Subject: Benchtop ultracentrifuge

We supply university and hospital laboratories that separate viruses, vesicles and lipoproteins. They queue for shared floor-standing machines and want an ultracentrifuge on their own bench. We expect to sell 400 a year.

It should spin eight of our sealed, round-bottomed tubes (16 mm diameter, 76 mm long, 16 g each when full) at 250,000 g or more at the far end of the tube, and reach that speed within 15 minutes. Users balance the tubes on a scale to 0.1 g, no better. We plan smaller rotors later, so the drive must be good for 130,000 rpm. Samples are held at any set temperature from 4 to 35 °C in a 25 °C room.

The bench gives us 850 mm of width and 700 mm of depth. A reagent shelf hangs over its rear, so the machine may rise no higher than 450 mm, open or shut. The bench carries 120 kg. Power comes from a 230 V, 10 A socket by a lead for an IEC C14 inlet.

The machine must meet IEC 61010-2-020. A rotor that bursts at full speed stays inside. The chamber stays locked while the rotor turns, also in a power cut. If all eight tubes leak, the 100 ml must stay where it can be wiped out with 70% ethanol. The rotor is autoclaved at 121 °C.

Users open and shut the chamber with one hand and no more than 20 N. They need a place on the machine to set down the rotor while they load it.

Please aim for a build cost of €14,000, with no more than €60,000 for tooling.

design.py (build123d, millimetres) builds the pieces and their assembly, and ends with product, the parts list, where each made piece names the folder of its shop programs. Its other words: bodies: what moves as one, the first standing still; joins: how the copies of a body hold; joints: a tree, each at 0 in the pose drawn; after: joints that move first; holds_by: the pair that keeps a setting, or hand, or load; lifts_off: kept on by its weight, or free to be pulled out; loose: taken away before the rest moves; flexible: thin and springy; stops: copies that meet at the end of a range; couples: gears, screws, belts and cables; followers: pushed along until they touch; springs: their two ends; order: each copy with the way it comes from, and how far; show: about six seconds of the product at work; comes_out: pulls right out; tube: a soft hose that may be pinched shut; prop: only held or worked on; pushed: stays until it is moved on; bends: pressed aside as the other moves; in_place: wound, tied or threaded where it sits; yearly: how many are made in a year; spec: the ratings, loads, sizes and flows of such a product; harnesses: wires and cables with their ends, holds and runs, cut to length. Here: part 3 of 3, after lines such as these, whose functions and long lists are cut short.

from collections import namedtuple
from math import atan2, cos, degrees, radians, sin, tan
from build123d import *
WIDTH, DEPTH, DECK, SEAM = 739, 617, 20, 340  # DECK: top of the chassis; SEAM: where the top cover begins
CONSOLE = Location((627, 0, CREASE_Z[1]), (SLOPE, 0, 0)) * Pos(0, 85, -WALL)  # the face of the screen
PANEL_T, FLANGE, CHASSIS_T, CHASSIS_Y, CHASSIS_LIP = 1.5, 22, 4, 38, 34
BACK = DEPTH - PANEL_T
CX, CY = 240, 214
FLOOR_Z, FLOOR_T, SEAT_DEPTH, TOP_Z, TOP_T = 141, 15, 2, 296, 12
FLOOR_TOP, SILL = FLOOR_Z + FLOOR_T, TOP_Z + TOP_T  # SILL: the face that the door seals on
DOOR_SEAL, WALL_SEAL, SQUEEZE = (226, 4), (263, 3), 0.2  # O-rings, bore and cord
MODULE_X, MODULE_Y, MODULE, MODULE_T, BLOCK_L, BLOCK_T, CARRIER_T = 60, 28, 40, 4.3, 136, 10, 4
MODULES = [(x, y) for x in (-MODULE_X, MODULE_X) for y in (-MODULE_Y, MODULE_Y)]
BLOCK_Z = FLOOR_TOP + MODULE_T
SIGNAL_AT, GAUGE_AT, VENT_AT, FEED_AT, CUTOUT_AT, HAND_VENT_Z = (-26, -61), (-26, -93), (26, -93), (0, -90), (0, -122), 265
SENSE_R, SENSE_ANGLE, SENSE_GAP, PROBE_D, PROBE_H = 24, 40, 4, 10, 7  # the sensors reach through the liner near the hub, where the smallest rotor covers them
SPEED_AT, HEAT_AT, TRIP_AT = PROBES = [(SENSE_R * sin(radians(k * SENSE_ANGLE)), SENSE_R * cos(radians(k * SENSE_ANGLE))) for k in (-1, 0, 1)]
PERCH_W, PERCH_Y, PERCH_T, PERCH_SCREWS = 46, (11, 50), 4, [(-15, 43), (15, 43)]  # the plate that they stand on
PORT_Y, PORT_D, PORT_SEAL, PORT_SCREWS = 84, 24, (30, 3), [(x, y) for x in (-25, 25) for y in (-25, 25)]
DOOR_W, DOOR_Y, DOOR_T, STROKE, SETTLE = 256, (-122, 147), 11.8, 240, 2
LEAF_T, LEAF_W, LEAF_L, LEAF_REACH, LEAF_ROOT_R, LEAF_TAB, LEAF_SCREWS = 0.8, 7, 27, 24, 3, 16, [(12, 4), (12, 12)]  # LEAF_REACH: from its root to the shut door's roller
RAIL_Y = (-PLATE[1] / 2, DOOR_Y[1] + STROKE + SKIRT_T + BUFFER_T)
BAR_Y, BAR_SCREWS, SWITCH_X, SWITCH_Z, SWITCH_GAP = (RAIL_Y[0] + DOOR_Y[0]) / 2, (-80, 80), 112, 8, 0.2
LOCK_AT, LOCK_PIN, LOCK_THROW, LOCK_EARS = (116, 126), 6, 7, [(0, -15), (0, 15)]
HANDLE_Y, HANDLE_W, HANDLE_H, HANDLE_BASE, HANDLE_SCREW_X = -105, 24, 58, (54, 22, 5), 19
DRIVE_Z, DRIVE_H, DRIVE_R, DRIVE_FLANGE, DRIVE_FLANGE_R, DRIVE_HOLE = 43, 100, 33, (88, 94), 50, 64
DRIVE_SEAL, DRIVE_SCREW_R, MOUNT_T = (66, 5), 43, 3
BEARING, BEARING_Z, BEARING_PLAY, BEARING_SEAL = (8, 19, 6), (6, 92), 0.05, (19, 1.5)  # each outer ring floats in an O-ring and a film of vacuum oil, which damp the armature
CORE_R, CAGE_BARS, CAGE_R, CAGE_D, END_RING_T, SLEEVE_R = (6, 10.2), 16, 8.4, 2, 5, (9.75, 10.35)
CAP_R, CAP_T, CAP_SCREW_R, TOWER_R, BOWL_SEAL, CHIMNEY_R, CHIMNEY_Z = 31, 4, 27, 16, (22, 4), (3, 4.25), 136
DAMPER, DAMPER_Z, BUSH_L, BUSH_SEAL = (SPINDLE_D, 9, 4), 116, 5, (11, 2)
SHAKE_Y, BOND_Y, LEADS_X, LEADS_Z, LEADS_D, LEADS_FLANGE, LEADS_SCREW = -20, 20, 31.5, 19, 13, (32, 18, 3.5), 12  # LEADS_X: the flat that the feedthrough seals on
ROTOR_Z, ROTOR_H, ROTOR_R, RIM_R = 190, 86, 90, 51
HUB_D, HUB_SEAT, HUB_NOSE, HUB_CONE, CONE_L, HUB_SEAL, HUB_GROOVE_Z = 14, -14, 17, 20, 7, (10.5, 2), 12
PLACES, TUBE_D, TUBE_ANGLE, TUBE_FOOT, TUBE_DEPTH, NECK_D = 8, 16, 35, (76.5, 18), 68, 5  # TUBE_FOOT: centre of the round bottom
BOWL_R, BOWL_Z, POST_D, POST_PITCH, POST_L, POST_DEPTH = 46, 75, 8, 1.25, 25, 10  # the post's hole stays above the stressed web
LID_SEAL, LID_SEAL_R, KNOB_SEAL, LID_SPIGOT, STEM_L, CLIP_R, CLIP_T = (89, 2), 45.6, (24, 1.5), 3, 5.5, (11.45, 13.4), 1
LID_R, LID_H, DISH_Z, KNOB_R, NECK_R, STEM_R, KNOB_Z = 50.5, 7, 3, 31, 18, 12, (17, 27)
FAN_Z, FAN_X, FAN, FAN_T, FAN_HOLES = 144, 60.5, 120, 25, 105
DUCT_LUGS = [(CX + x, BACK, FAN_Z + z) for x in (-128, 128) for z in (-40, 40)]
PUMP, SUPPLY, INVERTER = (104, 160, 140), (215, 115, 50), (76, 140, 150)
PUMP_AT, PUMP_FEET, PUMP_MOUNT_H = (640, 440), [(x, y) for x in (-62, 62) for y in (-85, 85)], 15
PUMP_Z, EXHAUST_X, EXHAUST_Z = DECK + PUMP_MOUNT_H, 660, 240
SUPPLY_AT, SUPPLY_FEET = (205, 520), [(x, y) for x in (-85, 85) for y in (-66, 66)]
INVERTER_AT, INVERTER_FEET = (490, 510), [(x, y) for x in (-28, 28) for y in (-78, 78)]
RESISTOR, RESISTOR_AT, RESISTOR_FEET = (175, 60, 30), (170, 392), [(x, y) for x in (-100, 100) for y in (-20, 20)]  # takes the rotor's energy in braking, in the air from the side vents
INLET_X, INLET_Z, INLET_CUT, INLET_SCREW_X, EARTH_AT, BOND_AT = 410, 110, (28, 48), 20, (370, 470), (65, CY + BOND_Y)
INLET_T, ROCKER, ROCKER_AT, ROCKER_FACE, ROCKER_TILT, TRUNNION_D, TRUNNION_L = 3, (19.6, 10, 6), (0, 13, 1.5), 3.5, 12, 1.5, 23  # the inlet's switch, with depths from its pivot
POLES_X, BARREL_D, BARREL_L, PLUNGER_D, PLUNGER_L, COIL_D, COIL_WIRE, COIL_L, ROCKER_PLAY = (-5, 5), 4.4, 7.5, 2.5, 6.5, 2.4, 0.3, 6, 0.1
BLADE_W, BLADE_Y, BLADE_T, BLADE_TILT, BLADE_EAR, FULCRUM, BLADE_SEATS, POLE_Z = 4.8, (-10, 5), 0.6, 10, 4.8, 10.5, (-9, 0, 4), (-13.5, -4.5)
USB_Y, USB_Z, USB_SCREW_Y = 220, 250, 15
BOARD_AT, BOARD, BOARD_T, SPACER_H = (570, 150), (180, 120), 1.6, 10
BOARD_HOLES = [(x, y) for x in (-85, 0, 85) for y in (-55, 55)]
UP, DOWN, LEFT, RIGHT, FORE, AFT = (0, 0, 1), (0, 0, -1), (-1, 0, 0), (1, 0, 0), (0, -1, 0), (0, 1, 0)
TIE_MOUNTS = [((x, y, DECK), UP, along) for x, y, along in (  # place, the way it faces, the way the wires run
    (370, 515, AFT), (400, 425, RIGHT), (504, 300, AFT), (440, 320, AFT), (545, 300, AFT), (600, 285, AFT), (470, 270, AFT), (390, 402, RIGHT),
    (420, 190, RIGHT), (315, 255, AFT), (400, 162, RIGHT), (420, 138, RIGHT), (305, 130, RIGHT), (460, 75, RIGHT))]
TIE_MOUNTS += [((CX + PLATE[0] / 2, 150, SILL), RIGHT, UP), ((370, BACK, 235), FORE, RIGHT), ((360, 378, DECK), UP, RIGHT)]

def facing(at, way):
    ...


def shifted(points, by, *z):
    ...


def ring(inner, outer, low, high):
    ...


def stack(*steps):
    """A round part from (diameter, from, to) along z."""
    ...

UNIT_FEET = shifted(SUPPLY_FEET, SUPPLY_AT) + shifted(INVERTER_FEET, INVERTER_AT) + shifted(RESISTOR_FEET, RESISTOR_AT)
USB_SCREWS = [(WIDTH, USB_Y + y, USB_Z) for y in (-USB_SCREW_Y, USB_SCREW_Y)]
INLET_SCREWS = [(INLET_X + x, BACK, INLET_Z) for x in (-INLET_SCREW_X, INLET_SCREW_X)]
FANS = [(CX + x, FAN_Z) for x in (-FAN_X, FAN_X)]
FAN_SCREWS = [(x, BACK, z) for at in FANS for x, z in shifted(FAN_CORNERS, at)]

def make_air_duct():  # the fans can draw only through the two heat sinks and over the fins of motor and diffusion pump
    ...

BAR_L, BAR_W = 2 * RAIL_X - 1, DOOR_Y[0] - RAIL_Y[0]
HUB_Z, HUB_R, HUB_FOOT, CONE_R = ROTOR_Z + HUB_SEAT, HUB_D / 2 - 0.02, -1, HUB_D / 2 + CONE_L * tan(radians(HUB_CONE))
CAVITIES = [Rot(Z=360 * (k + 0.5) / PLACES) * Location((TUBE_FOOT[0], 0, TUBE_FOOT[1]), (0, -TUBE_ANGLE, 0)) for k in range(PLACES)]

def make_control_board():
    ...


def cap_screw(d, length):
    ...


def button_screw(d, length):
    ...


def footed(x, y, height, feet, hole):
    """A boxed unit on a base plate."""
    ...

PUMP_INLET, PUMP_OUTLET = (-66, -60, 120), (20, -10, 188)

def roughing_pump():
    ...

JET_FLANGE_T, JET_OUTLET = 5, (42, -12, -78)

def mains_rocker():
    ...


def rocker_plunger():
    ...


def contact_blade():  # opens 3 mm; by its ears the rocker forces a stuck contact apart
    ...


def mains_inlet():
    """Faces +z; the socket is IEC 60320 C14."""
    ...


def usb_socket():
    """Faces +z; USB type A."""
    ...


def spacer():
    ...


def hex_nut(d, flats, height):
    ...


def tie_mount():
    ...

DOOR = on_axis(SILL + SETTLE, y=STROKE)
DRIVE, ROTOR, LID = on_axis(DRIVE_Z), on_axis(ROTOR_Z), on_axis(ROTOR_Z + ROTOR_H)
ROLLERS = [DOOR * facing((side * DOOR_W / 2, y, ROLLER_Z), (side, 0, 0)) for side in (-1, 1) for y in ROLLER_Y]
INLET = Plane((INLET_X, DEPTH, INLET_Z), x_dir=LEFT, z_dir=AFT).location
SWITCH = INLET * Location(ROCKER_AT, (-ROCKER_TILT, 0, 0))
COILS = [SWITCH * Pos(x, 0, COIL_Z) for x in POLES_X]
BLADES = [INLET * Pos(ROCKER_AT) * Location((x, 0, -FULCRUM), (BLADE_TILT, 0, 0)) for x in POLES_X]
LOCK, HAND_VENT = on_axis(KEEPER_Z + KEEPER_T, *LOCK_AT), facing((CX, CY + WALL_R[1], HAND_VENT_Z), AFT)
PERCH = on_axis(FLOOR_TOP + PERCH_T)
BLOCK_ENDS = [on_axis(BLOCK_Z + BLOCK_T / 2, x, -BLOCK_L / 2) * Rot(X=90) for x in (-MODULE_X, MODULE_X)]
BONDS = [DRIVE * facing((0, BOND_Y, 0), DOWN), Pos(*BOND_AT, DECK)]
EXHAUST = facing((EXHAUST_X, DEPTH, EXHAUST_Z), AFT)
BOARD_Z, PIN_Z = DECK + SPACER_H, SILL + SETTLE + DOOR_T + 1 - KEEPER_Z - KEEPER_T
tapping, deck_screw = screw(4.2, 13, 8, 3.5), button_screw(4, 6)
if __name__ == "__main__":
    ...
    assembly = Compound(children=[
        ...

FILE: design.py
        *[facing((x, DEPTH, z), AFT) * button_screw(4, 35) for x, _, z in FAN_SCREWS],  # Fan screw
        *[facing((x, y - FAN_T, z), FORE) * hex_nut(4, 7, 5) for x, y, z in FAN_SCREWS],  # Fan nut
        Location() * make_air_duct(),  # Air duct-1
        *[facing((x, DEPTH, z), AFT) * tapping for x, _, z in DUCT_LUGS],  # Duct screw
        *[Pos(at) * (stack((5, -6, 0), (20, 0, PUMP_MOUNT_H)) - stack((5, 8, PUMP_MOUNT_H))) for at in shifted(PUMP_FEET, PUMP_AT, DECK)],  # Pump mount
        Pos(*PUMP_AT, PUMP_Z) * roughing_pump(),  # Roughing pump-1
        *[Pos(at) * cap_screw(5, 8) for at in shifted(PUMP_FEET, PUMP_AT, PUMP_Z + 2)],  # Pump screw
        EXHAUST * (stack((19, 0, 5), (12, -12, 0), (9, -25, -12)) - stack((6, -25, 5))),  # Exhaust port-1
        EXHAUST * facing((0, 0, -PANEL_T), DOWN) * hex_nut(12, 18, 6),  # Exhaust nut-1
        Pos(*SUPPLY_AT, DECK) * footed(*SUPPLY, SUPPLY_FEET, 4.5),  # Power supply-1
        Pos(*INVERTER_AT, DECK) * footed(*INVERTER, INVERTER_FEET, 4.5),  # Inverter-1
        Pos(*RESISTOR_AT, DECK) * footed(*RESISTOR, RESISTOR_FEET, 4.5),  # Brake resistor-1
        *[Pos(x, y, DECK + 2) * deck_screw for x, y in UNIT_FEET],  # Unit screw
        INLET * mains_inlet(),  # Mains inlet-1
        SWITCH * mains_rocker(),  # Mains rocker-1
        *[at * ring(COIL_D / 2 - COIL_WIRE, COIL_D / 2, 0, COIL_L) for at in COILS],  # Rocker spring
        *[at * rocker_plunger() for at in COILS],  # Rocker plunger
        *[at * contact_blade() for at in BLADES],  # Contact blade
        *[Pos(x, DEPTH + INLET_T, z) * Rot(X=-90) * button_screw(3, 10) for x, _, z in INLET_SCREWS],  # Inlet screw
        *[facing(at, FORE) * hex_nut(3, 5.5, 2.4) for at in INLET_SCREWS],  # Inlet nut
        Pos(*EARTH_AT, DECK - CHASSIS_T) * Rot(X=180) * button_screw(4, 16),  # Earth stud-1
        Pos(*EARTH_AT, DECK) * ring(2.15, 4, 0, 0.8),  # Earth lock washer-1
        Pos(*EARTH_AT, DECK + 1.6) * hex_nut(4, 7, 3.2),  # Earth nut-1
        Plane((WIDTH - PANEL_T, USB_Y, USB_Z), x_dir=AFT, z_dir=RIGHT).location * usb_socket(),  # USB socket-1
        *[facing(at, RIGHT) * button_screw(3, 8) for at in USB_SCREWS],  # USB screw
        Pos(*BOARD_AT, BOARD_Z) * make_control_board(),  # Control board-1
        *[Pos(at) * spacer() for at in shifted(BOARD_HOLES, BOARD_AT, DECK)],  # Spacer
        *[Pos(at) * button_screw(3, 6) for at in shifted(BOARD_HOLES, BOARD_AT, BOARD_Z + BOARD_T)],  # Board screw
        *[Plane(at, x_dir=along, z_dir=way).location * tie_mount() for at, way, along in TIE_MOUNTS],  # Tie mount
    ])


def made(name, material, finish, **words):
    return {name: {"folder": name.lower().replace(" ", "_"), "material": material, "finish": finish, **words}}


def unit(name, finish, material, grams, *threads):
    return {"bought": name, "finish": finish, "material": material, "grams": grams, "threads": list(threads)}


def thread(d, pitch, start, end, male=True, x=0):
    return {"male": male, "d": d, "pitch": pitch, "from": [x, 0, start], "to": [x, 0, end]}


def each(name, last, first=1):
    return [f"{name}-{k}" for k in range(first, last + 1)]


def put(copies, way=UP, travel=40):
    return {"put": [copies] if isinstance(copies, str) else copies, "from": way, "travel": travel}


def reach_in(copies, *moves):
    """What is brought down into the open housing, and then to its place."""
    return {"put": copies, "path": [*moves, (0, 0, SEAM)]}


def act(name, joint, grip, at, by, *curve, hold="Chassis-1"):
    return {"act": name, "joint": joint, "from": curve[0][0], "to": curve[-1][0], "grip": grip, "at": at, "hold": hold, "by": by, "curve": curve, "source": "worked"}


# Wiring
def plug(ref):
    return {"board": "Control board-1", "ref": ref}


def end(copy, by, at, out, **words):
    return {"on": copy, "by": by, "at": tuple(at), "out": tuple(out), **words}


def on_unit(name, by, out, aside, z, **words):
    """An end on the side of a boxed unit that faces out, so far aside from its middle."""
    at, size = {"Power supply": (SUPPLY_AT, SUPPLY), "Inverter": (INVERTER_AT, INVERTER), "Roughing pump": (PUMP_AT, PUMP)}[name]
    row = AFT if out[0] else RIGHT
    return end(f"{name}-1", by, [at[k] + out[k] * size[k] / 2 + row[k] * aside for k in (0, 1)] + [z], out, row=row, **words)


def under_floor(copy, at, drop, by="lead", **words):
    return end(copy, by, (CX + at[0], CY + at[1], FLOOR_Z - drop), DOWN, **words)


def wires(size, source, first, target, *cores, to=1):
    """Wires from the pins of source, counted from first, to the pins of target, counted from to; each core is (net, colour, amps)."""
    return [[net, f"{source}.{first + k}", f"{target}.{to + k}", f"{size} {colour}", amps] for k, (net, colour, amps) in enumerate(cores)]


def sensor_cores(net):
    return ("+5V", "orange", 0.01), (net, "white", 0.01), ("GND", "black", 0.01)


def harness(name, after, ends, runs, wires=(), cables=(), **holds):
    for k, (at, way, along) in enumerate(TIE_MOUNTS, 1):
        if any(f"t{k}" in run for run in runs):
            holds[f"t{k}"] = {"tie": f"Tie mount-{k}", "at": tuple(Vector(at) + 8 * Vector(way)), "along": along}
    return {"name": name, "after": after, "ends": ends, "holds": holds, "runs": runs, "wires": wires, "cables": cables}


BEHIND_SCREEN = -Plane(CONSOLE).z_dir
MAINS = [("L", "brown", 5.7), ("N", "blue", 5.7), ("PE", "green-yellow", 0)]
SENSORS = [("board", 3, "gauge", 1, "VACUUM"), ("board", 6, "feed", 1, "TEMP"), ("board", 9, "feed", 4, "SPEED"), ("board", 12, "shake", 1, "SHAKE"), ("supervisor", 1, "feed", 7, "TRIP")]
PROBE_ENDS = {name: end(f"{copy} sensor-1", "lead", (PERCH * Pos(x, y + PROBE_D / 2, PROBE_H / 2)).position, AFT)
              for name, copy, (x, y) in (("speed", "Speed", SPEED_AT), ("temp", "Temperature", HEAT_AT), ("trip", "Overspeed", TRIP_AT))}
LINER_CORES = [("LINER", "white", 0.01), ("GND", "grey", 0.01)]
HARNESSES = [
    harness("Mains", "@rear", {"inlet": end("Mains inlet-1", "spade 6.3", (INLET_X, DEPTH - 45, INLET_Z), FORE, row=RIGHT, pitch=9), "earth": end("Earth stud-1", "ring M4", (*EARTH_AT, DECK + 0.8), AFT, row=UP),
                               "supply": on_unit("Power supply", "ferrule", RIGHT, 35, 45, pitch=9), "inverter": on_unit("Inverter", "ferrule", LEFT, 45, 60, pitch=7)},
            [["inlet", 180, (400, 500, 95), (375, 478, 55), "t1"], ["earth", 36, "t1"], ["t1", 85, "supply"], ["t1", 110, "inverter"]],
            [*wires("1 mm2", "inlet", 1, "supply", *MAINS[:2]), *wires("1 mm2", "supply", 1, "inverter", *MAINS),
             ["PE", "inlet.3", "earth.1", "1 mm2 green-yellow"], ["PE", "earth.1", "supply.3", "1 mm2 green-yellow"]]),
    harness("Supply", "Earth nut-1", {"supply": on_unit("Power supply", "ferrule", FORE, 90, 45, pitch=9), "board": plug("J1")},
            [["supply", 130, "t2", 185, "t3", 95, "board"]], wires("2.5 mm2", "board", 1, "supply", ("+24V", "red", 15), ("GND", "black", 15))),
    harness("Inverter", "Earth nut-1", {"board": plug("J9"), "inverter": on_unit("Inverter", "pluggable 3.81 6", FORE, 20, 70)}, [["board", 120, "t5", 150, "inverter"]],
            wires("AWG24", "board", 1, "inverter", ("RUN", "orange", 0.01), ("DRIVE_TX", "white", 0.01), ("DRIVE_RX", "green", 0.01), ("GND", "black", 0.01),
                  ("BOLT", "yellow", 0.01), ("SAFE", "violet", 0.01))),  # the last two feed its safe-torque-off input
    harness("Brake", "Earth nut-1", {"inverter": on_unit("Inverter", "ferrule", LEFT, -45, 70, pitch=7), "resistor": end("Brake resistor-1", "lead", (RESISTOR_AT[0] + RESISTOR[0] / 2, RESISTOR_AT[1], DECK + RESISTOR[2] / 2), RIGHT)},
            [["inverter", 165, (420, 440, 68), (415, 392, 50), "t17", 108, "resistor"]], wires("1 mm2 silicone", "inverter", 1, "resistor", ("DC_BUS", "red", 1.6), ("CHOPPER", "white", 1.6))),
    harness("Pump", "Earth nut-1", {"board": plug("J2"), "pump": on_unit("Roughing pump", "lead", FORE, -35, PUMP_Z + 40)}, [["board", 105, "t6", 100, "pump"]],
            wires("AWG18", "board", 1, "pump", ("PUMP", "black", 4.2), ("+24V_PUMP", "red", 4.2))),
    harness("Fans", "@rear", {"board": plug("J5"), **{f"fan {k}": end(f"Fan-{k}", "lead", (x + 20, BACK - 10, z + FAN / 2), UP) for k, (x, z) in enumerate(FANS, 1)}},
            [["board", 105, "t7", 180, "t8"], {"via": ["t8", 350, (376, 425, 110), (390, 560, 215), "t16"], "cover": "braid"}, ["t16", 200, "fan 1"], ["t16", 70, "fan 2"]],
            [w for k in (1, 2) for w in wires("AWG24", "board", 2 * k - 1, f"fan {k}", ("+24V_AUX", "red", 0.2), ("FAN", "black", 0.2))]),
    harness("Motor", "@floor", {"inverter": on_unit("Inverter", "pluggable 5.08 4", FORE, -20, 70), "motor": end("Motor feedthrough-1", "M12 power 4", (CX + LEADS_X + 14, CY, DRIVE_Z + LEADS_Z), RIGHT)},
            [["inverter", 130, "t4", 180, "motor"]], cables=[{"kind": "4x0.75 screened cable", "d": 6.8, "from": "inverter", "to": "motor", "cores": [
                [net, str(k), str(k), colour, amps] for k, (net, colour, amps) in enumerate([("U", "brown", 5), ("V", "black", 5), ("W", "grey", 5), MAINS[2]], 1)]}]),
    harness("Bond", "Bond screw-2", {name: end(f"Bond screw-{k + 1}", "ring M4", (BONDS[k] * Pos(Z=0.8)).position, out, row=row) for k, (name, out, row) in enumerate((("motor", LEFT, DOWN), ("chassis", RIGHT, UP)))},
            [["motor", 160, "chassis"]], [["PE", "motor.1", "chassis.1", "1.5 mm2 green-yellow"]]),  # the motor hangs in rubber, and has an earth wire of its own
    harness("Heater", "@floor", {"board": plug("J3"), "pump": end("Diffusion pump-1", "lead", (CX + 23, CY + PORT_Y, 40), RIGHT)}, [["board", 95, "t9", 145, "t10", 80, "pump"]],
            wires("AWG20 silicone", "board", 1, "pump", ("+24V_HEAT", "red", 3.3), ("HEAT", "black", 3.3), ("OIL", "white", 0.01), ("GND", "blue", 0.01))),
    harness("Cooling", "@floor", {"board": plug("J4"), "liner": plug("J12"), "feed": under_floor("Module feedthrough-1", FEED_AT, 18),
                                  "cut-out": under_floor("Thermal cut-out-1", CUTOUT_AT, 12, "spade 4.8", row=RIGHT, pitch=8)},
            [["board", 115, "t11", 160, "fork"], ["liner", 140, "t11"], ["fork", 70, "feed"], ["fork", 65, "cut-out"]],
            [["TEC_A", "board.1", "cut-out.1", "AWG18 red", 6], ["TEC_C", "cut-out.2", "feed.1", "AWG18 red", 6], ["TEC_B", "board.3", "feed.2", "AWG18 black", 6],
             *wires("AWG26", "feed", 3, "liner", *LINER_CORES)],
            fork={"at": (CX + 30, CY - 112, 70), "along": RIGHT}),
    harness("Sensors", "@floor", {"board": plug("J7"), "supervisor": plug("J11"), "vent": under_floor("Vent valve-1", VENT_AT, 36), "gauge": under_floor("Vacuum gauge-1", GAUGE_AT, 40),
                                  "feed": under_floor("Signal feedthrough-1", SIGNAL_AT, 18), "shake": end("Imbalance sensor-1", "lead", (CX, CY + SHAKE_Y - 8, DRIVE_Z - 7), FORE)},
            [["board", 90, "t12", 120, "t13", 75, "fork"], ["supervisor", 140, "t12"], ["t13", 100, "shake"], ["fork", 65, "vent"], ["fork", 60, "gauge"], ["fork", 80, "feed"]],
            wires("AWG26", "board", 1, "vent", ("+24V_AUX", "red", 0.13), ("VENT", "blue", 0.13))
            + [w for source, first, name, pin, net in SENSORS for w in wires("AWG26", source, first, name, *sensor_cores(net), to=pin)],
            fork={"at": (CX, CY - 77, 54), "along": UP}),
    harness("Probes", "Plate screw-2", {"feed": end("Signal feedthrough-1", "solder", (CX + SIGNAL_AT[0], CY + SIGNAL_AT[1] + 4.5, FLOOR_TOP + 8), AFT, row=RIGHT, pitch=1), **PROBE_ENDS},
            [["feed", 150, (CX - 26, CY, FLOOR_TOP + 10), (CX - 26, CY + 45, FLOOR_TOP + 9), (CX - 12, CY + 57, FLOOR_TOP + 7), "tape"], ["tape", 28, "speed"], ["tape", 15, "temp"], ["tape", 28, "trip"]],
            [w for _, _, name, pin, net in SENSORS if name == "feed" for w in wires("AWG28 PTFE", "feed", pin, net.lower(), *sensor_cores(net))],
            tape={"by": "tape", "on": "Sensor plate-1", "at": tuple((PERCH * Pos(0, PERCH_SCREWS[0][1], 2)).position), "along": AFT}),
    harness("Foreline", "@floor", {"jet": end("Diffusion pump-1", "fitting", Vector(CX, CY + PORT_Y, FLOOR_Z) + JET_OUTLET, RIGHT), "pump": end("Roughing pump-1", "fitting", Vector(*PUMP_AT, PUMP_Z) + PUMP_INLET, LEFT)},
            [["jet", 355, (400, 284, 70), "pump"]], cables=[{"kind": "reinforced FKM vacuum hose", "d": 12, "from": "jet", "to": "pump"}]),
    harness("Exhaust", "@rear", {"pump": end("Roughing pump-1", "fitting", Vector(*PUMP_AT, PUMP_Z) + PUMP_OUTLET, AFT), "port": end("Exhaust port-1", "fitting", (EXHAUST * Pos(Z=-25)).position, FORE)},
            [["pump", 170, "port"]], cables=[{"kind": "PVC hose 12x8", "d": 12, "from": "pump", "to": "port"}]),
    harness("Modules", "Liner cut-out-1", {"feed": end("Module feedthrough-1", "solder", (CX, CY + FEED_AT[1] + 4.5, FLOOR_TOP + 5), AFT, row=RIGHT, pitch=2.5),
                                           "sensor": end("Liner sensor-1", "lead", (BLOCK_ENDS[0] * Pos(3.5, 0, 5)).position, RIGHT), "cut-out": end("Liner cut-out-1", "lead", (BLOCK_ENDS[1] * Pos(-4.5, 0, 5)).position, LEFT),
                                           **{f"m{k}": end(f"Peltier module-{k}", "lead", (CX + x * (1 - MODULE / 2 / MODULE_X), CY + y, BLOCK_Z - MODULE_T / 2), (-x / MODULE_X, 0, 0)) for k, (x, y) in enumerate(MODULES, 1)}},
            [["feed", 30, "right", 30, "left"], ["left", 38, "m1"], ["left", 90, (CX - 26, CY - 10, FLOOR_TOP + 5), "m2"], ["feed", 65, (CX - 20, CY - 74, FLOOR_TOP + 6), "sensor"],
             ["right", 50, "m3"], ["right", 100, (CX + 26, CY - 10, FLOOR_TOP + 5), "m4"], ["cut-out", 60, (CX + 28, CY - 76, FLOOR_TOP + 7), "right"]],
            [["TEC_C", "feed.1", "cut-out.1", "AWG20 PTFE red", 6], *wires("AWG26 PTFE", "feed", 3, "sensor", *LINER_CORES)]
            + [[net, a, b, f"AWG22 PTFE {colour}", 3] for k in (1, 3) for net, a, b, colour in  # two pairs in series
               (("TEC_D", "cut-out.2", f"m{k}.1", "red"), (f"LINK{k}", f"m{k}.2", f"m{k + 1}.1", "white"), ("TEC_B", f"m{k + 1}.2", "feed.2", "black"))],
            **{name: {"by": "tape", "on": "Chamber floor-1", "at": (CX + x, CY + y, FLOOR_TOP + 3), "along": along} for name, x, y, along in (("left", -8, -44, LEFT), ("right", 13, -60, AFT))}),

    harness("Door", "Door switch-1", {"board": plug("J6"), "lock": end("Lock solenoid-1", "lead", (LOCK * Pos(10, 0, 9)).position, RIGHT),
                                      "switch": end("Door switch-1", "lead", (CX + SWITCH_X, CY + RAIL_Y[0] - 10, SILL + SWITCH_Z), FORE)},
            [["board", 105, "t14"], {"via": ["t14", 325, (415, 110, 120), "t15"], "cover": "braid"}, {"via": ["t15", 235, (410, 250, 345), "lock"], "cover": "braid"},
             ["t15", 175, (412, 115, 322), (400, 52, 312), "switch"]],
            wires("AWG24", "board", 1, "lock", ("+24V_AUX", "red", 0.2), ("LOCK", "blue", 0.2), ("+24V_AUX", "orange", 0.01), ("BOLT", "yellow", 0.01))
            + wires("AWG24", "board", 5, "switch", ("+24V_AUX", "brown", 0.01), ("DOOR", "white", 0.01), ("GND", "black", 0.01))),
    harness("Screen", "@console", {"board": plug("J8"), "screen": end("Touchscreen-1", "JST XH 4", (CONSOLE * Pos(-10, 0, -16)).position, BEHIND_SCREEN, row=RIGHT)}, [{"via": ["board", 290, "screen"], "cover": "braid"}],
            wires("AWG24", "board", 1, "screen", ("+24V_AUX", "red", 0.25), ("GND", "black", 0.25), ("SCREEN_TX", "white", 0.01), ("SCREEN_RX", "green", 0.01))),
    harness("USB", "@console", {"screen": end("Touchscreen-1", "USB-A", (CONSOLE * Pos(30, 0, -16)).position, BEHIND_SCREEN, row=RIGHT), "socket": end("USB socket-1", "lead", (WIDTH - PANEL_T - 30, USB_Y, USB_Z), LEFT)},
            [["screen", 165, "socket"]], cables=[{"kind": "USB cable", "d": 4, "from": "screen", "to": "socket", "amps": 0.5}]),
]

PALE, GREY, DARK, RESIN, STEEL = "#d9d5cd paint", "#a9abab paint", "#565d60 paint", "cast polyurethane", "mild steel S235"
ROLLER_UNIT = unit("cam follower 10 x 6, M5 stud, needle bearing", "steel", "steel", 2)
BEARING_UNIT = unit("spindle ball bearing 719/8, 8 x 19 x 6, ceramic balls, 160000 rpm", "steel", "bearing steel 100Cr6", 3)
DAMPER_UNIT = unit("ball bearing 684, 4 x 9 x 4, ceramic balls, vacuum grease, 160000 rpm", "steel", "bearing steel 100Cr6", 0.5)
LOCK_UNIT = unit("solenoid bolt 24 V 5 W, spring extended 3 N, 7 mm stroke, with release knob and a contact that closes when the bolt is home", "steel", "steel", 25)
VENT_UNIT = unit("quarter-turn hand vent valve, vacuum tight, M10 x 1 taper thread", "nickel", "brass CW617N", 25)
INLET_UNIT = unit("IEC C14 mains inlet 250 V 10 A with filter, two fuses T 8 A and two-pole rocker switch 5 N, its coil springs 0.87 N/mm, free length 9", "black plastic", "PA6 V0", 45)
LID_TURNS = 360 * (BOWL_Z - POST_DEPTH + POST_L - ROTOR_H + STEM_L) / POST_PITCH
GRIP, TRACK_PAIRS = (DOOR * Pos(0, HANDLE_Y, DOOR_T + HANDLE_H - 12)).position, [["Roller-1", "Left rail-1"], ["Roller-3", "Right rail-1"], ["Door magnet-1", "Door flange-1"], *each("Track spring", 4), ["Door O-ring-1", "Door-1"]]
KNOB_GRIP = (LID * Pos(NECK_R, 0, KNOB_Z[0] - 5)).position
AXIS, TUBE_AXIS = {"at": (CX, CY, HUB_Z), "axis": UP}, {"at": (ROTOR * CAVITIES[0]).position, "axis": Plane(CAVITIES[0]).z_dir}

product = {
    "name": "Benchtop ultracentrifuge",
    "yearly": 400,
    "pieces": {
        **made("Chassis", STEEL, "zinc steel"), **made("Left panel", "steel DC01", GREY), **made("Right panel", "steel DC01", GREY), **made("Rear panel", "steel DC01", "zinc steel"),
        **made("Front cover", RESIN, GREY), **made("Fascia", RESIN, DARK), **made("Shelf", RESIN, DARK), **made("Top cover", RESIN, PALE),
        **made("Service hatch", "steel DC01", GREY), **made("Air duct", RESIN, "black plastic"), **made("Leg", "aluminium 6061-T6", "aluminium"), **made("Chamber floor", "aluminium 6061-T6", "aluminium"),
        **made("Heat sink", "aluminium 6063-T6", "aluminium"), **made("Module block", "aluminium 6061-T6", "aluminium"), **made("Module carrier", "acetal (POM)", "white plastic"),
        **made("Liner", "aluminium 1050-H14", "#dcdade paint"), **made("Sensor plate", "stainless steel 304", "stainless steel"), **made("Air baffle", "aluminium 5052-H32", "aluminium"),
        **made("Guard ring", "alloy steel 42CrMo4", "nickel"), **made("Chamber wall", "structural steel S355", "nickel"), **made("Top plate", "structural steel S355", "chrome"),
        **made("Left rail", "steel C45", "nickel"), **made("Right rail", "steel C45", "nickel"), **made("Front bar", "steel C45", "nickel"), **made("Stop bar", "structural steel S355", "zinc steel"),
        **made("Retaining plate", "structural steel S355", "blackened steel"), **made("Door", "alloy steel 42CrMo4", "nickel"), **made("Door flange", STEEL, "zinc steel"),
        **made("Track spring", "spring steel", "blackened steel", flexible=True), **made("Guide shoe", "PA12", "white plastic"), **made("Handle", RESIN, "#c8202a plastic"),
        **made("Drive housing", "aluminium 6061-T6", "aluminium"), **made("Stator", "electrical steel NO20", "steel"), **made("Winding", "copper winding", "copper"),
        **made("Bearing cap", "aluminium 6061-T6", "aluminium"), **made("Armature shaft", "alloy steel 42CrMo4", "steel"),
        **made("Armature core", "electrical steel NO20", "steel"), **made("Cage bar", "copper ETP", "copper"), **made("End ring", "copper CuCr1Zr", "copper"), **made("Cage sleeve", "alloy steel 42CrMo4", "steel"),
        **made("Spindle", "bearing steel 100Cr6", "steel"), **made("Damper bush", "phosphor bronze", "bronze"), **made("Hub", "stainless steel 17-4PH", "stainless steel"),
        **made("Rotor", "aluminium 7075-T6", "black anodised"), **made("Rotor lid", "aluminium 7075-T6", "#1c3f8f anodised"), **made("Lid knob", "aluminium 7075-T6", "#1c3f8f anodised"),
        **made("Tube spacer", "PEI", "#c98a2b plastic"), **made("Control board", "FR4", "green plastic"),
        **{name: {"bought": standard} for standard, names in {
            "TAPPING 4.2x13": ("Screen screw", "Front screw", "Lug screw", "Shelf screw", "Sill screw", "Duct screw"), "ISO7380 M4x35": ("Fan screw",), "ISO10511 M4": ("Fan nut",),
            "ISO7380 M4x6": ("Panel screw", "Rear screw", "Hatch screw", "Unit screw"), "ISO7380 M4x16": ("Earth stud",), "ISO4032 M4": ("Earth nut",), "ISO7380 M4x8": ("Bond screw",),
            "ISO7380 M4x10": ("Liner screw", "Plate screw"), "NYLON M4": ("Liner washer",), "ISO10642 M5x12": ("Stop screw", "Flange screw"), "ISO4035 M12x1": ("Exhaust nut",),
            "ISO7380 M3x6": ("Board screw", "Track screw"), "ISO7380 M3x8": ("USB screw", "Lock screw"), "ISO7380 M3x10": ("Handle screw", "Inlet screw"), "ISO4032 M3": ("Inlet nut",), "CLINCH M4": ("Clinch nut", "Hatch nut"),
            "ISO4762 M8x20": ("Leg screw",), "ISO4762 M10x220": ("Tie bolt",), "ISO4762 M6x35": ("Bar screw",), "ISO4762 M5x20": ("Mount screw",), "ISO4762 M5x8": ("Pump screw",), "ISO4762 M4x60": ("Sink screw",),
            "ISO4762 M4x16": ("Clamp screw",), "ISO4762 M4x10": ("Port screw",), "ISO4762 M3x10": ("Cap screw",), "ISO4762 M3x8": ("Feedthrough screw",), "ISO2338 3x16": ("Shoe pin",), "FOOT 10x3": ("Buffer",),
            "MAGNET 15x1": ("Door magnet",),  # N35: across the 2 mm that the buffers leave it pulls the steel flange with 8 N, and keeps the door open
            "MAGNET 4x2": ("Speed magnet",),  # samarium-cobalt, for the autoclave
        }.items() for name in names},
        "Rotor post": {"bought": "ISO4026 M8x25", "material": "stainless steel 304"},
        **{f"{name} O-ring": {"bought": "ORING {}x{}".format(*size), "material": "rubber NBR"} for name, size in
           {"Door": DOOR_SEAL, "Wall": WALL_SEAL, "Port": PORT_SEAL, "Drive": DRIVE_SEAL, "Bearing": BEARING_SEAL, "Damper": BUSH_SEAL, "Liner": BOWL_SEAL, "Hub": HUB_SEAL, "Lid": LID_SEAL, "Knob": KNOB_SEAL}.items()},
        "Foot": unit("levelling foot 50, black base with rubber pad, M10 stud with lock nut", "black plastic", "steel", 70, thread(10, 1.5, DECK - CHASSIS_T, 40)),
        "Foot nut": unit("self-clinching nut M10", "zinc steel", "steel", 10, thread(10, 1.5, -3, 6.7, False)),
        "Touchscreen": unit("6.5 inch touch panel computer 24 V 6 W, serial and USB host", "#c6dcee plastic", "glass", 380),
        "Peltier module": unit("lapped thermoelectric module 40 x 40, 12 V 3 A 36 W", "white plastic", "ceramic Al2O3", 22),
        "Roller stud": {**ROLLER_UNIT, "threads": [thread(5, 0.8, 0, -7.5)]}, "Roller": ROLLER_UNIT,
        "Lock solenoid": LOCK_UNIT, "Lock pin": {**LOCK_UNIT, "grams": 10},
        "Hand vent": {**VENT_UNIT, "threads": [thread(10, 1, 0, -8)]}, "Vent knob": {**VENT_UNIT, "finish": "red plastic", "grams": 3},
        "Door switch": unit("flush inductive proximity switch M8, 24 V NPN open collector, 2 mm, with lock nut", "steel", "steel", 15, thread(8, 1, SWITCH_GAP - BAR_W, 0)),
        "Inner ring": BEARING_UNIT, "Outer ring": BEARING_UNIT, "Damper inner ring": DAMPER_UNIT, "Damper outer ring": DAMPER_UNIT,
        "Wave washer": unit("wave washer 15 x 18.6, 2 free, 20 N at 1", "steel", "spring steel", 0.3),
        "Knob clip": {**unit("self-locking spiral retaining ring for a 24 shaft", "stainless steel", "stainless spring steel 301", 1.2), "flexible": True},
        "Clamp washer": unit("conical spring washer DIN 6796 M4, 1.3 free", "blackened steel", "spring steel", 0.4),
        "Liner grommet": unit("rubber grommet 6.2 x 9 for 2 mm sheet", "black rubber", "rubber NBR", 0.4),
        "Shelf seal": unit("self-adhesive closed-cell foam tape 3 x 2", "black rubber", "foam", 0.3),
        "Pump mount": unit("rubber bobbin mount 20 x 15, M5 male and female, 40 N/mm", "black rubber", "rubber NR", 12, thread(5, 0.8, 0, -6), thread(5, 0.8, PUMP_MOUNT_H, 8, False)),
        "Exhaust port": unit("bulkhead fitting M12 x 1, hose nipple 8 inside, push-in 6 outside", "nickel", "brass C360", 20, thread(12, 1, 0, -12)),
        "Drive mount": unit("rubber vibration bush 14 x 9 x 6.5, collar 4.3 free", "black rubber", "rubber NBR", 1),
        "Mount sleeve": unit("spacer tube 6.5 x 5.3 x 13", "zinc steel", "steel", 1),
        "Mount washer": unit("large washer ISO 7093 M5", "zinc steel", "steel", 1.4),
        "Motor feedthrough": unit("hermetic 4-pin flange feedthrough, 300 V 8 A, with O-ring, earth pin on its shell", "steel", "steel", 30),
        "Thermal cut-out": unit("bimetal thermal cut-out 70 C 10 A, M4 stud", "steel", "steel", 5, thread(4, 0.7, 0, 5.5)),
        "Liner cut-out": unit("bimetal thermal cut-out 55 C 10 A, M4 stud", "steel", "steel", 3, thread(4, 0.7, 0, -4)),
        "Liner sensor": unit("NTC thermistor 10k, M4 stud", "steel", "steel", 2, thread(4, 0.7, 0, -4)),
        "Module feedthrough": unit("hermetic 4-pin feedthrough M12, 10 A, with bonded seal and leads", "steel", "steel", 25, thread(12, 1, 0, FLOOR_T)),
        "Imbalance sensor": unit("vibration sensor 5 V, M5 stud", "steel", "steel", 15, thread(5, 0.8, 0, 5)),
        **dict.fromkeys(("Speed sensor", "Overspeed sensor"), unit("Hall sensor 5 V, M5 stud, sealed for vacuum", "steel", "steel", 6, thread(5, 0.8, 0, -PERCH_T))),
        "Temperature sensor": unit("infrared sensor 5 V, M5 stud, sealed for vacuum", "steel", "steel", 6, thread(5, 0.8, 0, -PERCH_T)),
        "Signal feedthrough": unit("hermetic 9-pin feedthrough M12, 1 A, with bonded seal and leads", "steel", "steel", 25, thread(12, 1, 0, FLOOR_T)),
        "Vacuum gauge": unit("Pirani gauge M10, 5 V, with bonded seal", "steel", "steel", 45, thread(10, 1, 0, 9)),
        "Vent valve": unit("solenoid vent valve M10, 24 V 3 W, normally shut, with bonded seal", "black plastic", "steel", 60, thread(10, 1, 0, 9)),
        "Diffusion pump": unit("air-cooled oil diffusion pump 10 l/s, 24 V 80 W with thermistor and thermal fuse", "stainless steel", "stainless steel 304", 650),
        "Roughing pump": unit("two-stage rotary vane vacuum pump 2 m3/h, 24 V 100 W, with oil mist filter and anti-suckback valve", "dark grey paint", "aluminium A356", 9500),
        "Fan": unit("fan 120 x 25, 24 V 5 W", "black plastic", "PBT-GF30", 160),
        "Power supply": unit("enclosed power supply 230 V to 24 V 400 W", "aluminium", "aluminium 5052-H32", 1100),
        "Inverter": unit("spindle inverter 230 V 1100 W 5 A, 2500 Hz, with brake chopper and safe torque off", "dark grey plastic", "PC V0", 1600),
        "Brake resistor": unit("aluminium-housed brake resistor 200 ohm 300 W, with thermal fuse and leads", "aluminium", "aluminium 6063-T6", 700),
        "Mains inlet": INLET_UNIT, "Mains rocker": {**INLET_UNIT, "grams": 2}, "Rocker plunger": {**INLET_UNIT, "grams": 0.03},
        "Rocker spring": {**INLET_UNIT, "finish": "steel", "material": "spring steel", "grams": 0.04}, "Contact blade": {**INLET_UNIT, "finish": "silver", "material": "brass C260", "grams": 0.5},
        "USB socket": unit("panel socket USB-A", "black plastic", "PVC", 12, *[thread(3, 0.5, 0, -8, False, x) for x in (-USB_SCREW_Y, USB_SCREW_Y)]),
        "Spacer": unit("spacer M3 x 10, male and female", "brass", "brass C360", 2, thread(3, 0.5, 0, -6), thread(3, 0.5, SPACER_H, 3, False)),
        **dict.fromkeys(("Earth lock washer", "Bond washer"), unit("toothed lock washer DIN 6797 A4.3", "zinc steel", "spring steel", 0.1)),
        "Tie mount": unit("self-adhesive cable tie mount 19 x 19", "white plastic", "PA6", 1),
        "Sample tube": {**unit("sealed ultracentrifuge tube 16 x 76, filled", "clear", "PP medical", 16), "prop": True},
    },
    "bodies": {
        "frame": ["Chassis-1"],
        "guide": each("Guide shoe", 2),
        "door": ["Door-1", "Door flange-1", "Handle-1", *each("Flange screw", 3), *each("Handle screw", 2), *each("Roller stud", 4), *each("Shoe pin", 2)],
        **{f"roller {k}": [f"Roller-{k}"] for k in range(1, 5)},
        "bolt": ["Lock pin-1"],
        "spindle": ["Armature shaft-1", "Armature core-1", *each("Cage bar", CAGE_BARS), *each("End ring", 2), *each("Cage sleeve", 2), "Spindle-1", "Hub-1", "Hub O-ring-1", *each("Inner ring", 2), "Damper inner ring-1"],
        "rotor": ["Rotor-1", "Rotor post-1", *each("Speed magnet", 4), *each("Sample tube", PLACES, 2), *each("Tube spacer", PLACES, 2)],
        "knob": ["Lid knob-1", "Knob clip-1"],
        "lid": ["Rotor lid-1", "Lid O-ring-1", "Knob O-ring-1"],
        "tube": ["Sample tube-1", "Tube spacer-1"],
        "vent": ["Vent knob-1"],
        "rocker": ["Mains rocker-1", *each("Rocker spring", 2)],
        **{f"plunger {k}": [f"Rocker plunger-{k}"] for k in (1, 2)},
        **{f"blade {k}": [f"Contact blade-{k}"] for k in (1, 2)},
    },
    "joins": [
        *[[f"Clinch nut-{k}", panel, "press"] for k, panel in zip(range(1, 5), ["Left panel-1"] * 2 + ["Right panel-1"] * 2)], *[[c, "Right panel-1", "press"] for c in each("Hatch nut", 4)],
        *[[c, "Chassis-1", "press"] for c in each("Foot nut", 4)],
        *[[c, "Stop bar-1", "glue"] for c in ["Door magnet-1", *each("Buffer", 2)]], *[[c, "Door-1", "press"] for c in each("Shoe pin", 2)],
        *[[c, host, "glue"] for name, host in (("Roller stud", "Door-1"), ("Cap screw", "Drive housing-1"), ("Mount screw", "Chamber floor-1")) for c in each(name, 4)],
        ["Rotor post-1", "Rotor-1", "glue"],  # this and the screws above: thread locker
        ["Stator-1", "Drive housing-1", "press"], ["Armature core-1", "Armature shaft-1", "press"], *[[f"Cage sleeve-{k}", f"End ring-{k}", "press"] for k in (1, 2)],  # shrunk together with heat
        ["Winding-1", "Stator-1", "glue"],  # wound in the slots and set in varnish
        *[[bar, c, "braze"] for bar in each("Cage bar", CAGE_BARS) for c in each("End ring", 2)],
        *[[c, "Armature shaft-1", "press"] for c in ["Spindle-1", *each("Inner ring", 2)]], ["Damper inner ring-1", "Spindle-1", "press"],
        ["Hub-1", "Spindle-1", "glue"], ["Damper outer ring-1", "Damper bush-1", "glue"],  # retaining compound, so that no bearing is pressed through; warmed, they come off again
        *[[c, "Rotor-1", "glue"] for c in each("Speed magnet", 4)], *[[c, "Rotor-1", "rests"] for c in each("Sample tube", PLACES, 2)],
        *[[a, b, "rests"] for a, b in zip(each("Tube spacer", PLACES), each("Sample tube", PLACES))],
        *[[c, "Chassis-1", "glue"] for c in [*each("Tie mount", 14), "Tie mount-17"]], ["Tie mount-15", "Right rail-1", "glue"], ["Tie mount-16", "Rear panel-1", "glue"], ["Shelf seal-1", "Shelf-1", "glue"],
    ],
    "joints": [
        {"name": "door", "type": "slide", "on": "frame", "moves": "guide", "at": DOOR.position, "axis": AFT, "range": [-STROKE, 0]},
        {"name": "settle", "type": "slide", "on": "guide", "moves": "door", "at": DOOR.position, "axis": UP, "range": [-SETTLE, 0], "after": {"door": -STROKE}, "holds_by": "load"},
        *[{"name": f"roller {k}", "type": "hinge", "on": "door", "moves": f"roller {k}", "at": at.position, "axis": RIGHT} for k, at in enumerate(ROLLERS, 1)],
        {"name": "lock", "type": "slide", "on": "frame", "moves": "bolt", "at": LOCK.position, "axis": UP, "range": [-LOCK_THROW, 0], "after": {"door": -STROKE}, "holds_by": ["Lock solenoid-1", "Lock pin-1"]},
        {"name": "spin", "type": "hinge", "on": "frame", "moves": "spindle", **AXIS},
        {"name": "rotor", "type": "slide", "on": "spindle", "moves": "rotor", **AXIS, "range": [0, 220], "loose": True},
        {"name": "lid", "type": "screw", "on": "rotor", "moves": "knob", **AXIS, "pitch": POST_PITCH, "range": [0, LID_TURNS], "comes_out": True},
        {"name": "swivel", "type": "hinge", "on": "knob", "moves": "lid", **AXIS, "holds_by": ["Lid O-ring-1", "Rotor-1"]},
        {"name": "tube", "type": "slide", "on": "rotor", "moves": "tube", **TUBE_AXIS, "range": [0, 80], "comes_out": True, "lifts_off": True, "after": {"lid": LID_TURNS}},
        # In a power cut: wait for standstill, take the top cover off, open this valve and lift the bolt by its knob
        {"name": "vent", "type": "hinge", "on": "frame", "moves": "vent", "at": HAND_VENT.position, "axis": AFT, "range": [0, 90], "holds_by": ["Hand vent-1", "Vent knob-1"]},
        {"name": "power", "type": "hinge", "on": "frame", "moves": "rocker", "at": SWITCH.position, "axis": RIGHT, "range": [-2 * ROCKER_TILT, 0], "holds_by": ["Rocker plunger-1", "Contact blade-1"]},
        *[{"name": f"plunger {k}", "type": "slide", "on": "rocker", "moves": f"plunger {k}", "at": at.position, "axis": Plane(at).z_dir, "range": [0, 0.7]} for k, at in enumerate(COILS, 1)],
        *[{"name": f"blade {k}", "type": "hinge", "on": "frame", "moves": f"blade {k}", "at": at.position, "axis": LEFT, "range": [-2 * BLADE_TILT, 0]} for k, at in enumerate(BLADES, 1)],
    ],
    "stops": [{"joint": "door", "at": 0, "between": ["Door flange-1", "Buffer-1"]}, {"joint": "door", "at": -STROKE, "between": ["Door-1", "Front bar-1"]},
              {"joint": "settle", "at": -SETTLE, "between": ["Door-1", "Top plate-1"]},
              {"joint": "lock", "at": -LOCK_THROW, "between": ["Lock pin-1", "Lock solenoid-1"]}, {"joint": "tube", "at": 0, "between": ["Sample tube-1", "Rotor-1"]},
              *[{"joint": "power", "at": at, "between": ["Mains rocker-1", "Mains inlet-1"]} for at in (-2 * ROCKER_TILT, 0)]],
    "couples": [{"follows": f"roller {k}", "drive": "door", "between": [f"Roller-{k}", "Left rail-1" if k < 3 else "Right rail-1"], "friction": True} for k in range(1, 5)],
    "followers": [*[{"joint": f"blade {k}", "between": [f"Contact blade-{k}", "Mains rocker-1"], "pushed": True} for k in (1, 2)],  # the plunger tips it just before its ear is met
                  *[{"joint": f"plunger {k}", "between": [f"Rocker plunger-{k}", f"Contact blade-{k}"], "toward": -1} for k in (1, 2)]],
    "springs": [{"copy": f"Rocker spring-{k}", "from": [f"plunger {k}", at.position], "to": ["rocker", (at * Pos(Z=COIL_L)).position]} for k, at in enumerate(COILS, 1)],
    "bends": [["Hub O-ring-1", "Rotor-1"], *zip(each("Track spring", 4), each("Roller", 4))],
    "order": [
        put("Chassis-1"), put(each("Foot nut", 4)), put(each("Foot", 4), DOWN), put(each("Leg", 4)), put(each("Leg screw", 4), DOWN), put([*each("Tie mount", 14), "Tie mount-17"], UP, 140),
        put(each("Spacer", 6), UP, 140), put("Control board-1", UP, 140), put(each("Board screw", 6), UP, 140), put(each("Pump mount", 4), UP, 140),
        put(["Roughing pump-1", "Inverter-1", "Power supply-1", "Brake resistor-1"], UP, 200), put(each("Pump screw", 4) + each("Unit screw", len(UNIT_FEET)), UP, 220),
        put("Earth stud-1", DOWN), put("Earth lock washer-1", UP, 220), put("Earth nut-1", UP, 220),
        {"group": "cage", "steps": [put("End ring-1"), put(each("Cage bar", CAGE_BARS), UP, 60), put("Armature core-1", UP, 60), put("End ring-2")]},
        # The spindle is pressed home in a guide sleeve, on the bare shaft. The armature's outside is then ground on its journals, and it is balanced whole, on its end rings, to G1
        {"group": "armature", "steps": [put("Armature shaft-1"), put("@cage", UP, 90), put("Cage sleeve-1", DOWN), put("Cage sleeve-2"), put("Spindle-1", UP, 50)]},
        {"group": "damper", "steps": [put("Damper bush-1"), put(["Damper inner ring-1", "Damper outer ring-1"], DOWN), put("Damper O-ring-1")]},
        {"group": "cap", "steps": [put("Bearing cap-1"), put("Bearing O-ring-2", DOWN)]},
        {"group": "cartridge", "steps": [  # it comes out through the chamber, once the liner, the sensor plate and four screws are off
            put("@armature"), put(["Inner ring-1", "Outer ring-1"], DOWN), put(["Inner ring-2", "Outer ring-2"], UP, 100), put("Wave washer-1", UP, 100),
            put("@damper", UP, 60), put("@cap", UP, 100), put("Hub-1"), put("Hub O-ring-1"), put("Liner O-ring-1")]},
        {"group": "stator", "steps": [put("Stator-1"), {"put": ["Winding-1"], "in_place": "wound"}]},
        {"group": "drive", "steps": [
            put("Drive housing-1"), put("Bearing O-ring-1", UP, 100), put("@stator", UP, 90), put("Motor feedthrough-1", RIGHT), put(each("Feedthrough screw", 2), RIGHT), put("Imbalance sensor-1", DOWN),
            put("Bond washer-1", DOWN), put("Bond screw-1", DOWN), put("Drive O-ring-1", UP, 90), put(each("Drive mount", 4), DOWN, 100), put(each("Mount sleeve", 4), DOWN, 110)]},
        {"group": "floor", "steps": [
            put("Chamber floor-1"), put("@drive", DOWN, 90), put(each("Mount washer", 4), DOWN, 110), put(each("Mount screw", 4), DOWN, 130),
            put(["Signal feedthrough-1", "Vacuum gauge-1", "Vent valve-1", "Module feedthrough-1", "Thermal cut-out-1"], DOWN, 170),
            put("Port O-ring-1", DOWN, 120), put("Diffusion pump-1", DOWN, 120), put(each("Port screw", 4), DOWN, 140),
            put(each("Heat sink", 2), DOWN, 130), put("Air baffle-1", LEFT, 160), put("Air baffle-2", RIGHT, 160), put(each("Sink screw", 8), DOWN, 140)]},
        put("@floor", UP, 220), put("Bond washer-2", UP, 220), put("Bond screw-2", UP, 220), put("@cartridge", UP, 160), put(each("Cap screw", 4), UP, 70),
        put(each("Module carrier", 2), UP, 70), put(each("Peltier module", 4), UP, 70), put(each("Module block", 2), UP, 70), put(each("Clamp washer", 6), UP, 70), put(each("Clamp screw", 6), UP, 70),  # to 0.9 N m
        put("Liner sensor-1", FORE, 90), put("Liner cut-out-1", FORE, 90),
        {"group": "sensors", "steps": [put("Sensor plate-1"), put(["Speed sensor-1", "Temperature sensor-1", "Overspeed sensor-1"])]},
        put("@sensors", UP, 70), put(each("Plate screw", 2), UP, 70),
        {"group": "liner", "steps": [put("Liner-1"), put(each("Liner grommet", 3), DOWN)]},
        put("@liner", UP, 70), put(each("Liner washer", 8), UP, 150), put(each("Liner screw", 8), UP, 150),
        put("Guard ring-1", UP, 150), put("Wall O-ring-1", UP, 150), put("Chamber wall-1", UP, 150), put(["Hand vent-1", "Vent knob-1"], AFT),
        {"group": "top", "steps": [put("Top plate-1"), put("Wall O-ring-2", DOWN), put("Door O-ring-1")]},
        *[{"group": name, "steps": [put(f"{name}-1"), put(each("Track spring", 2 * k, 2 * k - 1), DOWN), put(each("Track screw", 4 * k, 4 * k - 3), DOWN)]} for k, name in ((1, "Left rail"), (2, "Right rail"))],
        put("@top"), put("@Left rail"), put("@Right rail"), put("Front bar-1"), put("Retaining plate-1"), put(each("Tie bolt", 4), UP, 230), put(each("Bar screw", 2)),  # tie bolts to 10 N m
        {"group": "door", "steps": [
            put("Door-1"), put("Door flange-1", AFT), put(each("Flange screw", 3), AFT),
            *[put(copies, way) for way, k in ((LEFT, 1), (RIGHT, 2))
              for copies in ([f"Roller stud-{2 * k - 1}", f"Roller-{2 * k - 1}"], [f"Roller stud-{2 * k}", f"Roller-{2 * k}"], f"Shoe pin-{k}", f"Guide shoe-{k}")]]},
        put("@door", AFT, 300), put("Handle-1"), put(each("Handle screw", 2), UP, 70),
        {"group": "stop", "steps": [put("Stop bar-1"), put(["Door magnet-1", *each("Buffer", 2)], FORE)]},
        put("@stop", AFT), put(each("Stop screw", 2), AFT), put(["Lock solenoid-1", "Lock pin-1"]), put(each("Lock screw", 2)), put("Tie mount-15", RIGHT), put("Door switch-1", FORE),
        {"group": "left", "steps": [put("Left panel-1"), put(each("Clinch nut", 2), FORE, 10)]},
        {"group": "right", "steps": [put("Right panel-1"), put(each("Clinch nut", 4, 3), FORE, 10), put(each("Hatch nut", 4), LEFT), put("USB socket-1", LEFT), put(each("USB screw", 2), RIGHT)]},
        put("@left", LEFT), put("@right", RIGHT, 50), reach_in(each("Panel screw", 3), (0, 0, 15), (30, 0, 0)), reach_in(each("Panel screw", 6, 4), (0, 0, 25), (-30, 0, 0)),
        put("Service hatch-1", RIGHT), put(each("Hatch screw", 4), RIGHT),
        {"group": "console", "steps": [put("Fascia-1"), put("Touchscreen-1", -Plane(CONSOLE).z_dir, 30), put(each("Screen screw", 4), -Plane(CONSOLE).z_dir, 15)]},
        put("Front cover-1", FORE, 140), reach_in(each("Sill screw", 2), (0, 18, 0)), put("@console", FORE, 150),
        reach_in([f"Front screw-{k}" for k in (1, 2, 5, 6)], (0, 20, 0), (30, 0, 0)), reach_in([f"Front screw-{k}" for k in (3, 4, 7, 8)], (0, 20, 0), (-50, 0, 0)),
        {"group": "rear", "steps": [
            put("Rear panel-1"), put(["Mains inlet-1", "Mains rocker-1", *each("Rocker spring", 2), *each("Rocker plunger", 2), *each("Contact blade", 2)], AFT, 50),
            put(each("Inlet screw", 2), AFT), put(each("Inlet nut", 2), FORE, 50), put("Exhaust port-1", AFT), put("Exhaust nut-1", FORE, 50),
            put("Tie mount-16", FORE, 50), put(each("Fan", 2), FORE, 50), put(each("Fan screw", 8), AFT), put(each("Fan nut", 8), FORE), put("Air duct-1", FORE, 50), put(each("Duct screw", 4), AFT)]},
        put("@rear", AFT, 270), put(each("Rear screw", 7), AFT),
        {"group": "shelf", "steps": [put("Shelf-1"), put("Shelf seal-1", FORE)]},
        put("@shelf", UP, 60), put(each("Shelf screw", 2), RIGHT), put("Top cover-1", UP, 80), put(each("Lug screw", 4), AFT),
        {"group": "lid", "steps": [put("Rotor lid-1"), put("Knob O-ring-1"), put("Lid knob-1"), put("Knob clip-1", DOWN), put("Lid O-ring-1", DOWN)]},
        {"group": "rotor", "steps": [put("Rotor-1"), put(each("Speed magnet", 4), DOWN), put("Rotor post-1"),
                                     *[put(f"{name}-{k}", Plane(at).z_dir, 80) for k, at in enumerate(CAVITIES, 1) for name in ("Sample tube", "Tube spacer")], put("@lid")]},
        put("@rotor", UP, 220),
    ],
    "harnesses": HARNESSES,
    "spec": {
        "size": [WIDTH, DEPTH, 394], "grams": 105000, "volts": 230, "watts": 1300, "hot": {"Diffusion pump-1": 215},
        "rpm": 55000, "rcf": 287000, "range_c": [0, 40],  # of this rotor; the drive takes smaller ones to 150,000 rpm
        "wetted": ["Sample tube-1", "Tube spacer-1", "Rotor-1", "Rotor post-1", "Rotor lid-1", "Lid knob-1", "Lid O-ring-1", "Knob O-ring-1"], "meets": ["water", "ethanol"],  # all but the tube only after a leak
        "loads": [{"in": "Chamber wall-1", "bar": -1}, {"on": "Handle-1", "newtons": 150, "way": AFT, "at": GRIP}],  # the vacuum; a hand
        "acts": [
            act("switch on", "power", "Mains rocker-1", (SWITCH * Pos(0, 4, ROCKER_FACE)).position, [*each("Rocker spring", 2), *zip(each("Rocker plunger", 2), each("Contact blade", 2))],
                (-2 * ROCKER_TILT, 5.2), (-ROCKER_TILT - 2, 3.4), (2 - ROCKER_TILT, -1.1), (0, -2.5)),
            act("tube from hole", "tube", "Sample tube-1", (ROTOR * CAVITIES[0] * Pos(Z=TUBE_DEPTH + 5)).position, [["Sample tube-1", "Rotor-1"], "suction"], (0, 1), (10, 0.4), (80, 0.2), hold="Rotor-1"),  # by its neck, with forceps
            act("rotor lid", "lid", "Lid knob-1", (LID * Pos(KNOB_R, 0, sum(KNOB_Z) / 2)).position, [["Lid knob-1", "Knob O-ring-1"], ["Lid knob-1", "Rotor lid-1"], ["Lid knob-1", "Rotor post-1"], "grease"],
                (0, 1300), (115, 60), (LID_TURNS, 20), hold="Rotor-1"),
            act("seat rotor", "rotor", "Lid knob-1", KNOB_GRIP, [["Hub O-ring-1", "Rotor-1"]], (220, -35), (7, -35), (5, -18), (2, -27), (0, -35)),
            act("shut door", "door", "Handle-1", GRIP, TRACK_PAIRS, (0, 10), (-2, 4), (-8, 2), (LEAF_REACH - STROKE, 2), (2 - STROKE, -3), (-STROKE, 5)),
            act("open door", "door", "Handle-1", GRIP, [*TRACK_PAIRS, "grease on the seal, which bears 23 N of the door's weight"],
                (-STROKE, 12), (2 - STROKE, 8), (LEAF_REACH - STROKE, 2), (-8, 2), (-2, 0), (0, -6)),
            act("lift rotor", "rotor", "Lid knob-1", KNOB_GRIP, [["Hub O-ring-1", "Rotor-1"]], (0, 38), (1.5, 45), (5, 40), (7, 35), (220, 35)),
        ],
    },
    "show": [{"move": {"rotor": 150}, "seconds": 0.8}, {"move": {"rotor": 0}, "seconds": 0.8}, {"move": {"spin": 360}, "seconds": 0.8}, {"move": {"door": -STROKE}, "seconds": 1.2},
             {"move": {"lock": -LOCK_THROW, "settle": -SETTLE}, "seconds": 0.3}, {"move": {"spin": 3600}, "seconds": 1, "steady": True}, {"move": {"lock": 0, "settle": 0}, "seconds": 0.3}, {"move": {"door": 0}, "seconds": 1.2}],
}
